Walkers, anglers and festival visitors want to sit down for a few minutes where there are no seats. They carry everything themselves, so they need a light folding tripod stool that hangs from the shoulder and leaves both hands free. It has no back. It is opened and closed many times a day, often with cold or wet hands, and must have no loose parts to lose.

It stands on grass, gravel, mud and wet stone, so it must sit firmly on uneven ground and must not sink into a lawn. Some users will drop onto it, or rest their weight on its corners. It lives outdoors from spring to autumn, in rain and sun, between -10 and 40 °C, and is stored damp. It has nothing to fit into except a car boot or a rucksack's side straps.

It sells at a low price through outdoor shops, 50,000 a year.

| Need | Target or limit |
|---|---|
| User | 100 kg, taken as 1,000 N on the seat |
| Margin against yield at that load | at least 1.5, also on a slippery floor |
| Mass | at most 0.9 kg |
| Seat height, middle, empty | 340 to 420 mm |
| Seat width at its widest | at least 320 mm |
| Folded frame | at most 630 mm long, 100 mm across |
| Slope on which it stands empty | at least 15° |
| Ground pressure, load shared equally | at most 0.35 N/mm² |
| Hand force to open or fold | at most 30 N |
| Pull on a leg's ground end, as in mud | 100 N, nothing comes off |
| Snatch load when carried | 100 N |
| Factory cost | at most 8 euros |

The designer's answer:

## What one leg has to carry

The 1,000 N load puts 333 N on each foot. On a slippery floor nothing holds the feet together, so the frame must do it. There are two cases:

- **Sitting on the middle.** The seat pulls the leg tops inward.
- **Sitting on the corners.** The weight goes straight into the leg tops and nothing pulls them in.

## A seat that folds to 100 mm

| Layout | Verdict |
|---|---|
| Rigid seat, legs hinged below | A 320 mm plate cannot go into a 100 mm bundle |
| Four legs in crossed pairs, cloth seat | Rocks on uneven ground; a fourth tube adds about 150 g |
| Three crossed legs, cloth seat | Always stands on all its feet; folds to a bundle. Chosen |

The legs lean 39° from upright. With the same tubes at 30°, the tops come in from 156 to about 124 mm from the centre and the seat shrinks from 359 to about 305 mm, which is too narrow. At 45° the seat drops 36 mm, to the bottom of its range, and bending rises by 12 %.

## Three tubes that must pass each other

Each leg swings in its own upright plane, 19 mm from the centre, and all lean the same way round. Open, neighbouring axes pass 30.5 mm apart, which leaves over 11 mm between the 19.05 mm tubes.

| Joint | Verdict |
|---|---|
| Three-armed bolt through the tubes | Small, but only the cloth limits the spread; weight on the corners opens the legs |
| Hub with a pin and stops for each leg | Holds in both cases. Chosen |

With weight on the corners, the couple on a leg is 333 N × (171 + 155 mm) = 109 N m. Two slanted cradles in the hub, about 28 mm apart along the tube, take it at about 3.9 kN each. The hub is 80 mm across and 20 mm high. Ribs back the cradles against the rim and each other. At the other end of travel, 4.5 mm ledges above and below the pin stop the folded leg.

With weight on the cloth, which rises at 30° to each corner, the corner pull is 333 / sin 30° = 667 N. Its inward part, 577 N, acts 191 mm above the pivot and gives 110 N m, so it nearly cancels the spreading couple. The 5 mm pin takes the 577 N in double shear: 577 / (2 × 19.6 mm²) = 15 MPa.

## The tube wall

The foot bends the leg at the hub with 333 N × 171 mm = 57 N m. The seat's pull lies 7° out of the leg's plane and adds 17 N m sideways, which makes about 60 N m above the hub, with 620 N of thrust.

| Tube, 19.05 mm | Stress | Result |
|---|---|---|
| 6061-T6 aluminium, 1.5 mm wall | 186 MPa | Margin 1.48 on 275 MPa yield: too low |
| 6061-T6 aluminium, 2 mm wall | 151 MPa | Margin 1.8, but first yield just above the hub is estimated at 1,320 N, a margin of 1.3, and on a slippery floor the edge of the pivot hole beds in already at 1,000 N: too low |
| 7075-T6 aluminium, 1.5 mm wall | 186 MPa | Margin 2.4 on 455 MPa yield, but the hole's edge holds to 1,650 × 1.5 / 2 = 1,240 N at most: too low |
| 7075-T6 aluminium, 2 mm wall | 151 MPa | Margin 3.0, and 1,650 N at the hole's edge (see the check); 154 g each. Chosen |
| Steel, 1 mm wall | 258 MPa | Needs about 390 MPa yield; stool about 0.94 kg |

The pivot hole lies on the neutral axis of the main bending.

## Where cloth meets metal

A bare tube end would cut the cloth. A plug in each leg top has a slanted head with a 2.8 mm nose radius. A cloth pocket closes round it, lined with 25 mm webbing that laps 75 mm under the seat. The pull thus goes from seat to plug to tube, and the rivets only keep the pockets on when the stool is lifted by its seat and, at one corner, hold the strap, band and buckle.

At the ground, the foot's flat sole spreads the load. Its socket is 0.4 mm under the tube's size, and two barbs catch in a cross hole.

## Making it for 8 euros

The price rules out bent or milled legs. Both mitres of a tube are parallel and come from one saw setting. The hub's stops are moulded in, and its black nylon needs no finishing, as a die casting would. One strap eye serves twice: low on a leg for the strap, and at its top as the closing band's buckle.

| Piece | Material | Process and what it asks |
|---|---|---|
| Leg, strap leg | 7075-T6 tube, at least 455 MPa yield | Sawn, drilled, anodised; stock diameter |
| Hub | PA6-GF30 | Moulded, pivot holes drilled; cored from below, slots open to both faces |
| Pivot pin | C10C steel | Cold headed, groove rolled, zinc plated; small head |
| Foot | TPE, 50 Shore D | Moulded; straight bore that strips off its core |
| Top plug | PA6-GF30 | Moulded along the shank; drafted, hollow |
| Slider, strap eye | PA6-GF30 | Moulded flat; rounded bars |
| Seat, hem, pockets | Coated 600 denier polyester | Cut on heated dies, sewn; blanks that unroll flat |
| Wear strips, strap, band, hook tab | Webbing, loop and hook tape | Cut to length on a heated rule; stock widths |

Bought parts are three DIN 6799 size 4 clips and four 4 mm large-flange blind rivets in three lengths.

## Legs first, feet after

1. Sew the wear strips, pockets and hem to the seat, and the hook tab to the band.
2. Pass the legs through the hub, then press on the feet, which would not go through the slots.
3. Push in the pins from the rim and clip them in the hub's hollow middle.
4. Press in the plugs. Pull the pockets over them with the frame half closed.
5. Open the frame and rivet two corners. Thread the strap and sew its tail to itself, then rivet the third corner with buckle, strap and band, and last the lower eye.

## Check against the brief

| Target | Verdict |
|---|---|
| Margin 1.5 at 1,000 N | **Missed for now at the hub**, until its weld lines are moved (see below). The legs have it by estimate while the feet share the load equally: 3.0 in the tube's section, 1,320 × 455 / 275 = 2,180 N or 2.2 at first yield just above the hub, and 1,000 × 455 / 275 = 1,650 N or 1.65 at the edge of the pivot hole on a slippery floor. Hub and plugs are estimated at up to 70 MPa under 1,100 N, against about 110 MPa for moist nylon at 23 °C, less at 40 °C; to be tested warm. Cloth and seams must be tested to 667 × 1.5 = 1,000 N a corner |
| Mass | Met: about 0.72 kg, under 0.9 |
| Seat height | Met: 376 mm, within 340 to 420 |
| Seat width | Met: 359 mm, over 320 |
| Folded frame | Met: 569 × 81 mm, under 630 × 100 |
| Slope, empty | Met by sums: the line between two feet is 86 mm from the centre, the mass centre about 220 mm up, so 21°, over 15° |
| Ground pressure | Met: 333 N / 1,190 mm² = 0.28 N/mm², under 0.35 |
| Hand force | To be tested; estimated under 10 N |
| Foot pull | To be tested; estimated at 120 N before the barbs count |
| Snatch load | To be tested; the eye's bar sees about 31 MPa |
| No loose parts | Met: every part is pinned, clipped, pressed, riveted, sewn or threaded on |
| Weather and daily use | Not shown: the clips must be stainless, and a stool cycled damp, in sun and at -10 °C |
| Cost | Not costed; served by the straight tubes, moulded stops and shared eye. 7075 tube is dearer than 6061 and must be priced before release |

Three weak spots must be cured or cleared by test before release; the model lacks the gate positions for the hub's mould:

- The edge of the pivot hole is the leg's weakest place. Its 1,650 N is close for an estimate and must be checked in the hubs' test, on a slippery floor.
- A heavy user well off centre on a slippery floor can bring one leg to yield. With half the weight on one foot instead of a third, the 7075 tube should hold to about 2,180 × 2/3 = 1,450 N, but the hole's edge only to 1,650 × 2/3 = 1,100 N. Both miss 1,500 N, which needs a wall of 2 mm × 1,500 / 1,100 = 2.7 mm at the pivot. A user who drops can double the load to 2,000 N, which needs 2 mm × 2,000 / 1,100 = 3.6 mm even without a margin. So the wall there must grow past 3.6 mm, the mass be summed again, and both loads still be checked on a stool.
- The hub's weld lines lie behind the pin holes, where it is likeliest to crack. The mould's gates must be placed so that these lines fall in less loaded walls, and moulded hubs then tested to 1,500 N.

Three more stay open:
- Forcing a folded leg past its stop loads a thin ledge. Its strength must be worked out.
- The cloth will wear first over the plugs. The 25 mm wear strips must cover their full 33 mm.
- Whole weight on one corner tips the stool: the leg top lies 152 mm out, the line between two feet only 86 mm. The feet must stand wider, unless the buyer rules out this use, which is still to be asked.

design.py (build123d, millimetres) builds the pieces and their assembly, and ends with product, the parts list, where each made piece names the folder of its shop programs. Its other words: bodies: what moves as one, the first standing still; joins: how the copies of a body hold; joints: a tree, each at 0 in the pose drawn; stops: copies that meet at the end of a range; order: each copy with the way it comes from, and how far; show: about six seconds of the product at work; along: threaded on before the wire is fixed; slings: cloth or cord fast to two bodies; bends: pressed aside as the other moves; in_place: wound, tied or threaded where it sits; carries: the load of its use; yearly: how many are made in a year; spec: the ratings, loads, sizes and flows of such a product.

FILE: design.py
from math import asin, atan, atan2, copysign, cos, degrees, prod, radians, sin, tan

from build123d import *


# Frame: each leg swings in an upright plane that passes the hub's axis at OFFSET
THIRDS = (0, 120, 240)
LEAN, OFFSET, PIVOT_Z = 39, 19, 211
TO_FLOOR = PIVOT_Z / cos(radians(LEAN))
TUBE_D = 19.05
TUBE_WALL, LEG_TOP = 2, 246  # wall, and length above the pivot

# Hub and pivots
HUB_D, HUB_H, HUB_EDGE, HEAD_HOLE = 80, 20, 2.5, 7.5
WALL, RIM, RIB, RIB_PITCH, ROOT_R, DRAFT, CORE_DRAFT = 3.8, 3.4, 2.8, 17, 0.7, 1, 0.5  # cored from below
PLAY, SLOT_RUN, LEDGE = 0.4, 8.6, 4.5  # room for a leg to swing, and the folded leg's stops
CRADLE_D, CRADLE_RIB, CRADLE_PITCH, CRADLE_RUN = 19.1, 4.2, 6.6, 2  # the open leg's stops
CHEEK_L, BACKING_L, BACKING_AT, TIE_AT, TIE_L, STAY_L = 12, 44.5, 22, 28.5, 17, 20  # walls and ribs round a slot
SLOT_W = TUBE_D + PLAY
PIVOT_D, PIVOT_HOLE, HEAD_D, HEAD_H, HEAD_EDGE = 5, 5.2, 7, 2.5, 0.4  # headed pin
GROOVE_D, GROOVE_W, COLLAR, CLIP_D, CLIP_T, CLIP_MOUTH = 4, 0.75, 1.4, 9, 0.7, 3.3  # for a DIN 6799 E-clip
CHEEK = SLOT_W / 2 + WALL + HEAD_D / 2 * tan(radians(CORE_DRAFT))  # from a leg's axis to the outside of its slot's walls
HEAD_AT, CLIP_AT = OFFSET + CHEEK, OFFSET - CHEEK - PLAY
PIVOT_GRIP = HEAD_AT - CLIP_AT
PIVOT_L = PIVOT_GRIP + GROOVE_W + COLLAR

# Foot and top plug
SOLE_L, SOLE_W, SOLE_T, SOLE_EDGE, TOE = 52, 33, 4, 1.2, 4
SOCKET_D, SOCKET_H, LEAD_IN = 23.5, 34, 0.5
SQUEEZE = 0.4  # by which a socket is under the tube's size
BARB_AT, BARB_D, BARB_H, BARB_RAMP = 20, 4.6, 0.8, 12  # two barbs in the socket catch in a cross hole of the tube
LEG_BOTTOM = TO_FLOOR - SOLE_T / cos(radians(LEAN))
PLUG_L, PLUG_BORE, PLUG_SLOT, PLUG_TIGHT, PLUG_DRAFT = 28, 9.4, 6, 0.1, 0.7  # shank, slotted to straddle the rivet
PAD_W, PAD_R, PAD_WALL, NOSE_R = 33, 7.5, 2, 2.8  # slanted head that fills the pocket's end

# Blind rivets, 4 mm with a large flange
RIVET_D, RIVET_HOLE, FLANGE_D, FLANGE_H = 4, 4.1, 12, 1.5
BULB_D, BULB_L, MANDREL_D = 5.6, 3.5, 2.2
RIVET_AT, EYE_AT, EYE_ROUND = 235, 191, 35  # seat rivet above the pivot; strap eye below it and round the tube

# Cloth lies as its folds say: (straight run, skew of the fold's line, angle, radius)
CLOTH, WEB_W = 1, 20  # one thickness for cloth and webbing, and no thread
SEAT_Z, SEAT_SIDE, SEAT_TIP, SEAT_ROUND, HEM_W = 376, 133, 191, 50, 12
PINCH = 0.02  # by which the hem's stitches squeeze the seat
SEAT_FOLDS = [(78, 0, 30, 55), (110, 0, 0, 0)]  # from the flat middle up to each corner
POCKET_DEEP, POCKET_R, SEAM_R = 45, 10, 1.5
POCKET_SIDE, POCKET_END = 31, 35  # angles at which its walls rise to the seat
DART_W, DART = 0.6, [(-3, 12), (3, 12), (3, 17.5), (24, 41)]  # along and across from the plug's nose; drawn open
WEAR_W, WEAR_TAIL, WEAR_LAP = 25, 35, 75
HOOK_FOLDS = [(2, 0, 180, 7.4), (2, 0, 180, 6.2), (2, 0, 0, 0)]  # the band's last turn
BAND_TURN, BAND_FOLDS = -10, [(31, -4, 180, 12), *[(2, -4, 180, 12 - 0.75 * k) for k in range(1, 6)]]
STRAP_TURN, STRAP_END, LOOP_R, BIGHT, BIGHT_R = -20, 10, 2.7, 115, 4
TO_SLIDER = [(30, 55, 22, 25), (193, 25, 77, 6), (9, 0, -BIGHT, BIGHT_R)]
TO_EYE = [(113, -58, -19, 60), (67, 0, -183, LOOP_R)]
BACK_TO_SLIDER = [(34, 46, 22, 175), (86, 0, -200, LOOP_R), (10, 0, 20, 12), (30, 0, 0, 0)]  # tail sewn to itself

# Strap fittings
BAR, BAR_EDGE, WEB_SLOT, WEB_SLOT_R = 4, 1.2, WEB_W + 2, 1.5  # for standard 20 mm webbing
SLIDER_L, SLIDER_GAP = 23, 3.5  # narrow gaps wrap the webbing steeply, so that it stays set
EYE_GAP, EYE_NECK = 5, 9
LUG_W, LUG_L, LUG_T, LUG_TAIL, LUG_SLANT, LUG_R = 26, 18, 4, 7.3, 70, 6


def step(run, skew, angle, radius):
    """How cloth goes on along x: a straight run, then a fold toward +z."""
    r = copysign(radius, angle)
    drift = -r * radians(angle) * tan(radians(skew))
    return Pos(run, 0) * Rot(Z=skew) * Pos(0, drift, r) * Rot(Y=-angle) * Pos(Z=-r) * Rot(Z=-skew)


def along(folds):
    return prod((step(*fold) for fold in folds), start=Location())


def onto(place, target, radius):
    """The fold that lays cloth, going on from place, flat in the plane of target."""
    plane = Plane(place.inverse() * target)
    up = plane.z_dir
    skew = atan(up.Y / up.X)
    fold = degrees(skew), degrees(atan2(-up.X / cos(skew), up.Z)), radius
    return (plane.origin - step(0, *fold).position).dot(up) / up.X, *fold


def seamed(start, fold):
    """How a pocket's wall lies: one fold up to the seat, then flat under it as the seam allowance."""
    return start, [fold, onto(start * step(*fold), UNDER_SEAT, SEAM_R), (POCKET_L, 0, 0, 0)]


def drape(start, folds, width, layer=0):
    """The underside of a strip that follows the folds; layer 1 lies on layer 0."""
    edges, z = (-width / 2, width / 2), (layer - 0.5) * CLOTH
    faces, last = [], [(start * Pos(0, y, z)).position for y in edges]
    for run, skew, angle, radius in folds:
        places = [start * step(run, skew, angle * k / 16, radius) for k in range(17)]
        right, left = ([(p * Pos(-y * tan(radians(skew)), y, z)).position for p in places] for y in edges)
        faces.append(Face(Wire.make_polygon([last[0], right[0], left[0], last[1]])))
        if angle:
            faces.append(Face.make_surface_from_curves(Edge.make_spline(right), Edge.make_spline(left)))
        start, last = places[-1], [right[-1], left[-1]]
    return Shell(faces)


# Places. A leg's z runs up its tube from the pivot, its x outward along the pivot.
LEGS = [Rot(Z=a) * Pos(OFFSET, 0, PIVOT_Z) * Rot(X=-LEAN) for a in THIRDS]
PIVOTS = [Rot(Z=a) * Pos(Z=PIVOT_Z) * Rot(Y=90) for a in THIRDS]
FLOOR = Plane.XY.rotated((LEAN, 0, 0))  # as a leg sees it
TWIST = atan(OFFSET / (LEG_TOP * sin(radians(LEAN))))  # of the seat, so that its corners meet the leg tops
SEAT = Pos(Z=SEAT_Z) * Rot(Z=90 - degrees(TWIST))
FACING = Rot(Z=-degrees(atan(tan(TWIST) * cos(radians(LEAN)))))
CORNER = Pos(Z=LEG_TOP) * FACING * Rot(Y=degrees(asin(sin(TWIST) * sin(radians(LEAN))))) * Rot(X=CORE_DRAFT)
TO_SEAT = (LEGS[0] * CORNER).inverse() * SEAT
UNDER_SEAT = TO_SEAT * step(*SEAT_FOLDS[0]) * Pos(Z=-CLOTH)
PAD = Plane(Pos(Z=-LEG_TOP) * CORNER * UNDER_SEAT).offset(-CLOTH / 2)  # a plug's top, under the wear strip
CROSS_HOLES = 0, BARB_AT - TO_FLOOR
TOP_HOLE = FACING * Pos(0, TUBE_D / 2, RIVET_AT) * Rot(X=-90)
EYE_HOLE = Rot(Z=EYE_ROUND) * Pos(TUBE_D / 2, 0, -EYE_AT) * Rot(Y=90) * Rot(Z=180)
STRAP = LEGS[1] * TOP_HOLE * Pos(Z=3.5 * CLOTH) * Rot(Z=90 + STRAP_TURN)
BAND = LEGS[1] * TOP_HOLE * Pos(Z=2.5 * CLOTH) * Rot(Z=BAND_TURN)

# How each piece of cloth lies: its start and its folds
SEAT_LAYS = [(Rot(Z=a), SEAT_FOLDS) for a in THIRDS]
BACK = Pos(0, (TUBE_D + CLOTH) / 2) * Rot(X=90) * Rot(Z=90)  # up the leg's outer side, from the tube's end
NOSE_AT, *ROUND_NOSE = onto(BACK, UNDER_SEAT * Rot(X=180), NOSE_R + CLOTH / 2)
WEAR_LAY = BACK * Pos(-WEAR_TAIL, 0), [(WEAR_TAIL + NOSE_AT, *ROUND_NOSE), (WEAR_LAP, 0, 0, 0)]
POCKET_L = POCKET_DEEP + NOSE_AT + 4 * NOSE_R
SIDE_LAYS = [seamed(BACK * Pos(POCKET_L / 2 - POCKET_DEEP, 0, -CLOTH) * Rot(Z=a), (WEAR_W / 2, 0, POCKET_SIDE, POCKET_R)) for a in (-90, 90)]
END_LAY = seamed(BACK * Pos(Z=-CLOTH), (NOSE_AT, 0, POCKET_END, NOSE_R + 1.5 * CLOTH))
POCKET_LAYS = [*SIDE_LAYS, END_LAY]
STRAP_LAY = Pos(-STRAP_END, 0), TO_SLIDER + TO_EYE + BACK_TO_SLIDER
BAND_LAY = Pos(-STRAP_END, 0), BAND_FOLDS + HOOK_FOLDS
HOOK_LAY = Pos(-STRAP_END, 0) * along(BAND_FOLDS), HOOK_FOLDS


def make_leg(holes=(TOP_HOLE,)):
    with BuildPart() as leg:
        with BuildSketch():
            Circle(TUBE_D / 2)
            Circle(TUBE_D / 2 - TUBE_WALL, mode=Mode.SUBTRACT)
        extrude(amount=LEG_BOTTOM + TUBE_D, both=True)
        split(bisect_by=FLOOR.offset(SOLE_T - PIVOT_Z))  # the mitre stands on the sole and keeps it flat
        split(bisect_by=FLOOR.offset(LEG_TOP * cos(radians(LEAN))), keep=Keep.BOTTOM)  # the same mitre seats the plug
        with Locations([(0, 0, z) for z in CROSS_HOLES]):
            Cylinder(PIVOT_HOLE / 2, 2 * TUBE_D, rotation=(0, 90, 0), mode=Mode.SUBTRACT)
        with Locations(*holes):
            Cylinder(RIVET_HOLE / 2, TUBE_D / 2, mode=Mode.SUBTRACT)
    return leg.part


def make_strap_leg():
    return make_leg((TOP_HOLE, EYE_HOLE))


def upright(face):
    return abs(face.normal_at().Z) < 1e-6


def hub_moulding():
    with BuildSketch() as half_slot:
        SlotCenterToCenter(2 * SLOT_RUN, SLOT_W)
        with GridLocations(0, CRADLE_PITCH, 1, 2):  # two ribs in its far end carry the cradle on toward the pivot
            Rectangle(HUB_D, CRADLE_RIB, mode=Mode.SUBTRACT)
        split(bisect_by=Plane.YZ.offset(PLAY))
        with Locations(((CRADLE_RUN + PLAY) / 2, 0)):
            SlotCenterToCenter(CRADLE_RUN, SLOT_W)
    with BuildPart() as hub:
        with BuildSketch(Plane.XY.offset(-HUB_H / 2)):
            Circle(HUB_D / 2)
        extrude(amount=HUB_H, taper=DRAFT)
        fillet(hub.edges().filter_by(GeomType.CIRCLE), HUB_EDGE)
        with BuildSketch(Plane.XY.offset(-HUB_H / 2)):  # a walled slot for each leg, ribbed to the rim
            Circle(HUB_D / 2 - RIM)
            with PolarLocations(OFFSET, 3):
                SlotCenterToCenter(CHEEK_L, SLOT_W + 2 * WALL, rotation=90, mode=Mode.SUBTRACT)
                SlotOverall(BACKING_L, SLOT_W, rotation=90, mode=Mode.SUBTRACT)
            with PolarLocations(OFFSET + HUB_D / 4, 3), GridLocations(0, RIB_PITCH, 1, 2):
                Rectangle(HUB_D / 2, RIB, mode=Mode.SUBTRACT)
            with PolarLocations(BACKING_AT, 3):  # each cradle is backed against the rim
                Rectangle(RIB, HUB_D, mode=Mode.SUBTRACT)
            with PolarLocations(TIE_AT, 3, 60):  # and against its neighbour
                Rectangle(RIB, TIE_L, mode=Mode.SUBTRACT)
                Rectangle(TIE_L, RIB, align=(Align.MIN, Align.CENTER), mode=Mode.SUBTRACT)
            with PolarLocations(HUB_D / 2, 6, 30):  # its outer flank, which takes the seat's sideways pull, is stayed to the rim
                Rectangle(STAY_L, RIB, mode=Mode.SUBTRACT)
            for way in (-1, 1):  # rounds the cores' corners
                offset(amount=way * 1.3 * ROOT_R)
        extrude(amount=HUB_H - WALL, mode=Mode.SUBTRACT)
        draft(hub.faces().filter_by(upright), Plane.XY, -CORE_DRAFT)
        fillet(hub.faces().filter_by(Plane.XY).group_by(Axis.Z)[1].edges(), ROOT_R)
        for way in (-1, 1):  # each slot's halves leave a ledge above and below, which stop the folded leg
            with BuildSketch(Plane.XY.offset(way * HUB_H / 2)), PolarLocations(OFFSET, 3):
                add(half_slot.sketch, rotation=way * 90)
            extrude(amount=way * (LEDGE - HUB_H), mode=Mode.SUBTRACT)
            draft(hub.faces().filter_by(upright), Plane.XY, way * CORE_DRAFT)
        with PolarLocations(OFFSET, 3):  # cradles above and below stop the open leg
            Cylinder(CRADLE_D / 2, 3 * HUB_H, rotation=(-LEAN, 0, 0), mode=Mode.SUBTRACT)
    return hub.part


def make_hub():
    with BuildPart() as hub:
        add(hub_moulding())
        with PolarLocations(HUB_D / 2, 3), Locations(Plane.YZ):
            CounterBoreHole(PIVOT_HOLE / 2, HEAD_HOLE / 2, RIM + 1, HUB_D / 2 - CLIP_AT)
    return hub.part


def make_pivot_pin():
    with BuildPart() as pin:
        with BuildSketch(Plane.XZ) as half:
            Rectangle(HEAD_D / 2, HEAD_H, align=Align.MIN)
            fillet(half.vertices().group_by(Axis.X)[-1], HEAD_EDGE)
            Rectangle(PIVOT_D / 2, PIVOT_L, align=(Align.MIN, Align.MAX))
            chamfer(half.vertices().group_by(Axis.Y)[0].sort_by(Axis.X)[-1], LEAD_IN)
            with Locations((GROOVE_D / 2, -PIVOT_GRIP)):
                Rectangle(PIVOT_D, GROOVE_W, align=(Align.MIN, Align.MAX), mode=Mode.SUBTRACT)
        revolve()
    return pin.part


def make_pivot_clip():
    with BuildPart() as clip:
        with BuildSketch():
            Circle(CLIP_D / 2)
            Circle(GROOVE_D / 2, mode=Mode.SUBTRACT)
            Rectangle(CLIP_D, CLIP_MOUTH, align=(Align.MIN, Align.CENTER), mode=Mode.SUBTRACT)
        extrude(amount=CLIP_T)
    return clip.part


def make_foot():
    bore, rim, flare = (TUBE_D - SQUEEZE) / 2, SOCKET_D / 2, 2 * SOCKET_H * tan(radians(DRAFT))
    with BuildPart() as foot:
        with BuildSketch(Plane.XZ) as wall:
            Polygon((bore, -SOCKET_H), (rim + flare, -SOCKET_H), (rim, SOCKET_H), (bore, SOCKET_H), align=None)
            chamfer(wall.vertices().group_by(Axis.Y)[-1], LEAD_IN)
        revolve()
        split(bisect_by=FLOOR.offset(SOLE_T - 1))
        for height, inset in ((0, SOLE_EDGE), (SOLE_T / 2, 0), (SOLE_T, SOLE_EDGE)):
            with BuildSketch(FLOOR.offset(height)), Locations((0, height * tan(radians(LEAN)) - TOE)):
                Ellipse(SOLE_W / 2 - inset, SOLE_L / 2 - inset)
        loft()
        with PolarLocations(bore - BARB_H, 2), Locations(Pos(Z=BARB_AT - BARB_D / 2) * Rot(Y=90 + BARB_RAMP)):
            Cylinder(BARB_D / 2, 2 * BARB_H, align=(Align.MAX, Align.CENTER, Align.MIN))
    return foot.part


def plug_cores():
    with BuildPart() as cores:
        with BuildSketch(Plane(FACING).offset(-PLUG_L)):  # a hollow each side of the shank, and one through it
            RectangleRounded(PAD_W - 2 * PAD_WALL, TUBE_D - 2 * PAD_WALL, PAD_R - PAD_WALL)
        extrude(amount=PLUG_L + NOSE_AT - NOSE_R)
        with BuildSketch(FACING):
            SlotCenterToCenter(2 * TUBE_WALL, TUBE_D - 2 * TUBE_WALL + 2 * PLAY, rotation=90)
            Circle(PLUG_BORE / 2, mode=Mode.SUBTRACT)
        extrude(amount=2 * PLUG_L, both=True, mode=Mode.SUBTRACT)
        add([core.draft(core.faces().filter_by(upright), Plane.XY, CORE_DRAFT) for core in cores.solids()], mode=Mode.REPLACE)
        split(bisect_by=PAD.offset(-PAD_WALL), keep=Keep.BOTTOM)
        with BuildSketch(Plane(FACING).offset(RIVET_AT + PLUG_SLOT / 2 - LEG_TOP)):
            Rectangle(PLUG_SLOT, TUBE_D, align=(Align.CENTER, Align.MIN))
        extrude(amount=-PLUG_L, taper=-DRAFT)
    return cores.part


def make_top_plug():
    grip, taper = (TUBE_D + PLUG_TIGHT) / 2 - TUBE_WALL, tan(radians(PLUG_DRAFT))
    with BuildPart() as plug:
        with BuildSketch(Plane(FACING).offset(-PLUG_L)):
            RectangleRounded(PAD_W - 2 * NOSE_R, TUBE_D - 2 * NOSE_R, PAD_R - NOSE_R)
        extrude(amount=PLUG_L + 2 * NOSE_AT)
        draft(plug.faces().filter_by(upright), Plane.XY, CORE_DRAFT)
        split(bisect_by=PAD.offset(-NOSE_R), keep=Keep.BOTTOM)
        offset(amount=NOSE_R)  # rounds every edge that the cloth meets
        split(bisect_by=FLOOR)
        with Locations((0, -grip * taper * tan(radians(LEAN)), -PLUG_L)):  # the shank is tight all round at the slanted shoulder
            Cone(grip - PLUG_L * taper, grip + grip * taper, PLUG_L + grip, align=(Align.CENTER, Align.CENTER, Align.MIN))
        split(bisect_by=PAD, keep=Keep.BOTTOM)
        add(plug_cores(), mode=Mode.SUBTRACT)
    return plug.part


def make_blind_rivet(grip=2 * CLOTH):
    """As set, through grip and the tube's wall."""
    bore = TUBE_D / 2 - TUBE_WALL
    shank = grip + TUBE_D / 2 - (bore**2 - BULB_D**2 / 4) ** 0.5
    with BuildPart() as rivet:
        with BuildSketch(Plane.XZ):
            Ellipse(FLANGE_D / 2, FLANGE_H)
            Rectangle(FLANGE_D, FLANGE_D, align=Align.MIN, mode=Mode.INTERSECT)
            Rectangle(RIVET_D / 2, shank, align=(Align.MIN, Align.MAX))
            Polygon((0, -shank), (0, -shank - BULB_L), (RIVET_D / 2, -shank - BULB_L), (BULB_D / 2, -shank), align=None)
        revolve()
        Cylinder(MANDREL_D / 2, 4 * FLANGE_H, mode=Mode.SUBTRACT)
    return rivet.part


def make_eye_rivet():
    return make_blind_rivet(LUG_T)


def make_long_blind_rivet():
    return make_blind_rivet(4 * CLOTH + LUG_T)


def seat_outline(inset=0):
    """An upright prism through the seat's edge."""
    with BuildPart() as prism:
        with BuildSketch() as plan:
            RegularPolygon(SEAT_SIDE - inset, 3, major_radius=False)
            RegularPolygon(SEAT_TIP - inset, 3, major_radius=False, rotation=60, mode=Mode.INTERSECT)
            fillet(plan.vertices(), SEAT_ROUND - inset)
        extrude(amount=SEAT_SIDE, both=True)
    return prism.part


def seat_layer(outline, layer):
    """One cloth, flat in the middle, with its three corners raised."""
    corners = [drape(*lay, 2 * SEAT_SIDE, layer).faces().sort_by(Axis.Z)[1:] for lay in SEAT_LAYS]
    fold_ends = [v.center() for fold, _ in corners for v in fold.vertices().group_by(Axis.Z)[0]]
    middle = Face(Wire.make_polygon(sorted(fold_ends, key=lambda p: atan2(p.Y, p.X))))
    cloth = Shell([middle, *(face for corner in corners for face in corner)]) & outline
    return Solid.thicken(Shell(cloth.faces()), CLOTH)


def make_seat_panel():  # one blank from leg to leg; drawn without its wrinkles
    return seat_layer(seat_outline(), 0)


def make_hem():  # one facing, unbroken along all three sides; its ends meet beyond a plug
    ends = Rot(Z=THIRDS[1]) * Pos(SEAT_TIP, 0) * Box(SEAT_SIDE, DART_W, SEAT_SIDE)
    return seat_layer(seat_outline() - seat_outline(HEM_W) - ends, 1)


def make_pocket():  # closes on the plug's nose; its allowance is stitched to seat and hem along both sides and the end
    with BuildPart() as end:  # two darts, sewn shut, part the end from the sides
        with BuildSketch(BACK * Pos(NOSE_AT, 0)):
            Polygon(*[(x, -y) for x, y in DART], *DART[::-1], align=None)
        extrude(amount=TUBE_D, both=True)
    end_and_darts = split(offset(end.part, DART_W, kind=Kind.INTERSECTION), Plane.XY.offset(NOSE_AT - CLOTH))
    walls = [*(drape(*lay, POCKET_L, 1) - end_and_darts for lay in SIDE_LAYS), drape(*END_LAY, POCKET_L, 1) & end.part]
    with BuildPart() as pocket:
        for wall in walls:
            trimmed = Shell(wall.faces()) & TO_SEAT * seat_outline()
            add(Solid.thicken(Shell(trimmed.faces()), -CLOTH))
        with Locations(CORNER.inverse() * TOP_HOLE):
            Hole(RIVET_HOLE / 2, 3 * CLOTH)
    return pocket.part


def webbing(lay, hole=Location(), width=WEB_W):
    with BuildPart() as tape:
        add(Solid.thicken(drape(*lay, width), CLOTH))
        with Locations(hole):
            Hole(RIVET_HOLE / 2, 2 * CLOTH)
    return tape.part


def make_wear_strip():  # lines the pocket's end; box-stitched to the pocket and the seat, which take its pull
    return webbing(WEAR_LAY, CORNER.inverse() * TOP_HOLE, WEAR_W)


def make_carry_strap():
    return webbing(STRAP_LAY)


def make_closing_band():  # loop tape, pile inward as it is rolled up; it goes round the folded stool, through the buckle and back
    return webbing(BAND_LAY)


def make_hook_tab():  # hook tape, sewn to the pile side of the band's end, so that the returned end meets the pile
    return Solid.thicken(drape(*HOOK_LAY, WEB_W, 1), CLOTH)


def make_strap_slider():
    with BuildPart() as slider:
        with BuildSketch():
            RectangleRounded(SLIDER_L, WEB_SLOT + 2 * BAR, WEB_SLOT_R + BAR)
            with GridLocations(SLIDER_GAP + BAR, 0, 2, 1):
                RectangleRounded(SLIDER_GAP, WEB_SLOT, WEB_SLOT_R, mode=Mode.SUBTRACT)
        extrude(amount=BAR / 2, both=True)
        fillet(slider.faces().filter_by(Plane.XY).edges(), BAR_EDGE)
    return slider.part


def make_strap_eye():  # a second one is the closing band's buckle and the strap's washer
    with BuildPart() as eye:
        with BuildSketch(Plane.XY.offset(LUG_T)), Locations((EYE_NECK + (EYE_GAP + BAR) / 2, 0)):
            RectangleRounded(EYE_GAP + 2 * BAR, WEB_SLOT + 2 * BAR, WEB_SLOT_R + BAR)
            RectangleRounded(EYE_GAP, WEB_SLOT, WEB_SLOT_R, mode=Mode.SUBTRACT)
        extrude(amount=BAR / 2, both=True)
        fillet(eye.faces().filter_by(Plane.XY).edges(), BAR_EDGE)
        with BuildSketch(Plane.XY.offset(LUG_T)) as lug, Locations((LUG_L / 2 - LUG_TAIL, 0)):
            Trapezoid(LUG_W, LUG_L, LUG_SLANT, rotation=90)
            fillet(lug.vertices().group_by(Axis.X)[0], LUG_R)
        extrude(amount=-LUG_T, taper=DRAFT)
        Hole(RIVET_HOLE / 2)
    return eye.part

if __name__ == "__main__":
    leg, foot, plug, pin, clip = make_leg(), make_foot(), make_top_plug(), make_pivot_pin(), make_pivot_clip()
    pocket, wear, eye, rivet = make_pocket(), make_wear_strip(), make_strap_eye(), make_blind_rivet()
    slider_at = STRAP * STRAP_LAY[0] * along(TO_SLIDER) * Pos(Z=-BIGHT_R) * Rot(Y=-BIGHT / 2)
    assembly = Compound(children=[
        Pos(Z=PIVOT_Z) * make_hub(),  # Hub-1
        LEGS[0] * leg,  # Leg-1
        LEGS[1] * make_strap_leg(),  # Strap leg-1
        LEGS[2] * leg,  # Leg-2
        *[p * Pos(Z=HEAD_AT) * pin for p in PIVOTS],  # Pivot pin
        *[p * Pos(Z=CLIP_AT - CLIP_T) * Rot(Z=180) * clip for p in PIVOTS],  # Pivot clip
        *[p * Pos(Z=-TO_FLOOR) * foot for p in LEGS],  # Foot
        *[p * Pos(Z=LEG_TOP) * plug for p in LEGS],  # Top plug
        SEAT * make_seat_panel(),  # Seat panel-1
        SEAT * Pos(Z=-PINCH) * make_hem(),  # Hem-1
        *[p * CORNER * pocket for p in LEGS],  # Pocket
        *[p * CORNER * wear for p in LEGS],  # Wear strip
        STRAP * make_carry_strap(),  # Carry strap-1
        BAND * make_closing_band(),  # Closing band-1
        BAND * make_hook_tab(),  # Hook tab-1
        slider_at * make_strap_slider(),  # Strap slider-1
        LEGS[1] * EYE_HOLE * eye,  # Strap eye-1
        LEGS[1] * TOP_HOLE * Pos(Z=4 * CLOTH) * Rot(Z=180) * eye,  # Strap eye-2
        *[p * TOP_HOLE * Pos(Z=2 * CLOTH) * rivet for p in LEGS[::2]],  # Blind rivet
        LEGS[1] * EYE_HOLE * Pos(Z=LUG_T) * make_eye_rivet(),  # Eye rivet-1
        LEGS[1] * TOP_HOLE * Pos(Z=4 * CLOTH + LUG_T) * make_long_blind_rivet(),  # Long blind rivet-1
    ])


def made(folder, material, finish, **more):
    return {"folder": folder, "material": material, "finish": finish, **more}


def blind_rivet(length):  # the stub of its steel mandrel stays inside
    return {"bought": f"blind rivet {RIVET_D} x {length}, large flange, black", "material": "aluminium 5052-H32", "finish": "black paint", "set": True}


def put(copy, place, travel, way=1):
    """A step of the order: the copy comes along the z of place."""
    return {"put": [copy], "from": way * place.z_axis.direction, "travel": travel}


def hinge(k, on, moves, way):
    return {"name": f"fold {k}", "type": "hinge", "on": on, "moves": moves, "at": LEGS[k - 1].position,
            "axis": way * LEGS[k - 1].x_axis.direction, "range": [0, LEAN], "lifted": True}


TUBES = {1: "Leg-1", 2: "Strap leg-1", 3: "Leg-2"}
NEXT = {1: 2, 2: 3, 3: 1}
FITTINGS = {1: ["Blind rivet-1"], 3: ["Blind rivet-2"],
            2: ["Long blind rivet-1", "Eye rivet-1", "Carry strap-1", "Closing band-1", "Hook tab-1", "Strap slider-1", "Strap eye-1", "Strap eye-2"]}
BLUE, BLACK = "#07465f fabric", "#1c1c1c fabric"

product = {
    "name": "Folding tripod stool",
    "yearly": 50000,
    "pieces": {
        "Hub": made("hub", "PA6-GF30", "black plastic"),
        "Leg": made("leg", "aluminium 7075-T6", "aluminium"),
        "Strap leg": made("strap_leg", "aluminium 7075-T6", "aluminium"),
        "Pivot pin": made("pivot_pin", "cold-heading steel C10C", "zinc steel"),
        "Foot": made("foot", "TPE", "black plastic"),  # a hard grade, 50 Shore D
        "Top plug": made("top_plug", "PA6-GF30", "black plastic"),
        # Blue is coated 600 denier polyester, black is polyester webbing or hook-and-loop tape
        "Seat panel": made("seat_panel", "fabric", BLUE),
        "Hem": made("hem", "fabric", BLUE),
        "Pocket": made("pocket", "fabric", BLUE),
        "Wear strip": made("wear_strip", "fabric", BLACK),
        "Carry strap": made("carry_strap", "fabric", BLACK),
        "Closing band": made("closing_band", "fabric", BLACK),
        "Hook tab": made("hook_tab", "fabric", BLACK),
        "Strap slider": made("strap_slider", "PA6-GF30", "black plastic"),
        "Strap eye": made("strap_eye", "PA6-GF30", "black plastic"),
        "Pivot clip": {"bought": f"DIN6799 {GROOVE_D}"},
        "Blind rivet": blind_rivet(8),  # grips 3 to 5
        "Eye rivet": blind_rivet(10),  # grips 5 to 6.5
        "Long blind rivet": blind_rivet(14),  # grips 8.5 to 10.5
    },
    "bodies": {
        **{f"leg {k}": [tube, *FITTINGS[k], *[f"{name}-{k}" for name in ("Foot", "Top plug", "Wear strip", "Pocket")]] for k, tube in TUBES.items()},
        "hub": ["Hub-1", *[f"{name}-{k}" for name in ("Pivot pin", "Pivot clip") for k in TUBES]],
    },
    "joins": [
        *[join for k, tube in TUBES.items() for join in (
            [f"Pivot clip-{k}", f"Pivot pin-{k}", "snap"],  # a flat applicator pushes it up the wall of the hub's hollow
            [f"Foot-{k}", tube, "press"],
            [f"Foot-{k}", tube, "snap"],
            [f"Top plug-{k}", tube, "press"],
            [FITTINGS[k][0], tube, "stake"],  # blind rivets are upset by pulling their mandrel
            ["Seat panel-1", f"Pocket-{k}", "sew"],
            ["Seat panel-1", f"Wear strip-{k}", "sew"],
            [f"Wear strip-{k}", f"Pocket-{k}", "sew"])],
        ["Seat panel-1", "Hem-1", "sew"],
        ["Closing band-1", "Hook tab-1", "sew"],
        ["Eye rivet-1", "Strap leg-1", "stake"],
    ],
    "joints": [hinge(1, "leg 1", "hub", -1), hinge(2, "hub", "leg 2", 1), hinge(3, "hub", "leg 3", 1)],
    "stops": [{"joint": f"fold {k}", "at": at, "between": [tube, "Hub-1"]} for k, tube in TUBES.items() for at in (0, LEAN)],
    "slings": [[cloth, "leg 2", "leg 3"] for cloth in ("Seat panel-1", "Hem-1")],
    "bends": [[f"Pocket-{k}", hard] for k, n in NEXT.items() for hard in (TUBES[n], f"Top plug-{n}", FITTINGS[n][0])]
    + [[f"Wear strip-{k}", tube] for k in TUBES for n, tube in TUBES.items() if n != k]
    + [["Pocket-1", "Strap eye-2"], ["Wear strip-3", "Strap eye-2"], ["Wear strip-3", "Long blind rivet-1"]],
    "order": [
        {"put": ["Hub-1"]},
        *[move for (k, tube), p, pivot in zip(TUBES.items(), LEGS, PIVOTS) for move in (
            put(tube, p, 300), put(f"Foot-{k}", p, 45, -1), put(f"Pivot pin-{k}", pivot, 45), put(f"Pivot clip-{k}", Location(), 20, -1),
            put(f"Top plug-{k}", p, 45))],
        {"group": "seat", "steps": [
            {"put": ["Seat panel-1"]},
            put("Hem-1", Location(), 70),
            *[put(f"{name}-{k}", p * TOP_HOLE, 60) for name in ("Wear strip", "Pocket") for k, p in zip(TUBES, LEGS)]]},
        {"put": ["@seat"], "along": "Leg-1"},  # the pockets go over all three legs, with the frame half folded
        put("Blind rivet-1", LEGS[0] * TOP_HOLE, 15),
        put("Blind rivet-2", LEGS[2] * TOP_HOLE, 15),
        {"group": "band", "steps": [{"put": ["Hook tab-1"]}, {"put": ["Closing band-1"], "in_place": "wound"}]},  # sewn flat, then rolled up
        put("@band", BAND, 20),
        {"group": "strap", "steps": [{"put": ["Carry strap-1"]}, {"put": ["Strap slider-1"], "along": "Carry strap-1"}, {"put": ["Strap eye-1"], "along": "Carry strap-1"}]},
        put("@strap", LEGS[1] * EYE_HOLE, 60),  # each end is laid on by itself
        put("Strap eye-2", BAND, 30),
        put("Long blind rivet-1", BAND, 30),
        put("Eye rivet-1", LEGS[1] * EYE_HOLE, 15),
    ],
    "show": [{"move": {f"fold {k}": angle for k in TUBES}, "seconds": 3} for angle in (LEAN, 0)],
    "carries": [{"on": ["Seat panel-1"], "newtons": 1000}],
    "spec": {"use": "outdoor", "size": [360, 390, 435], "grams": 720, "loads": [{"on": ["Seat panel-1"], "newtons": 1100}]},
}
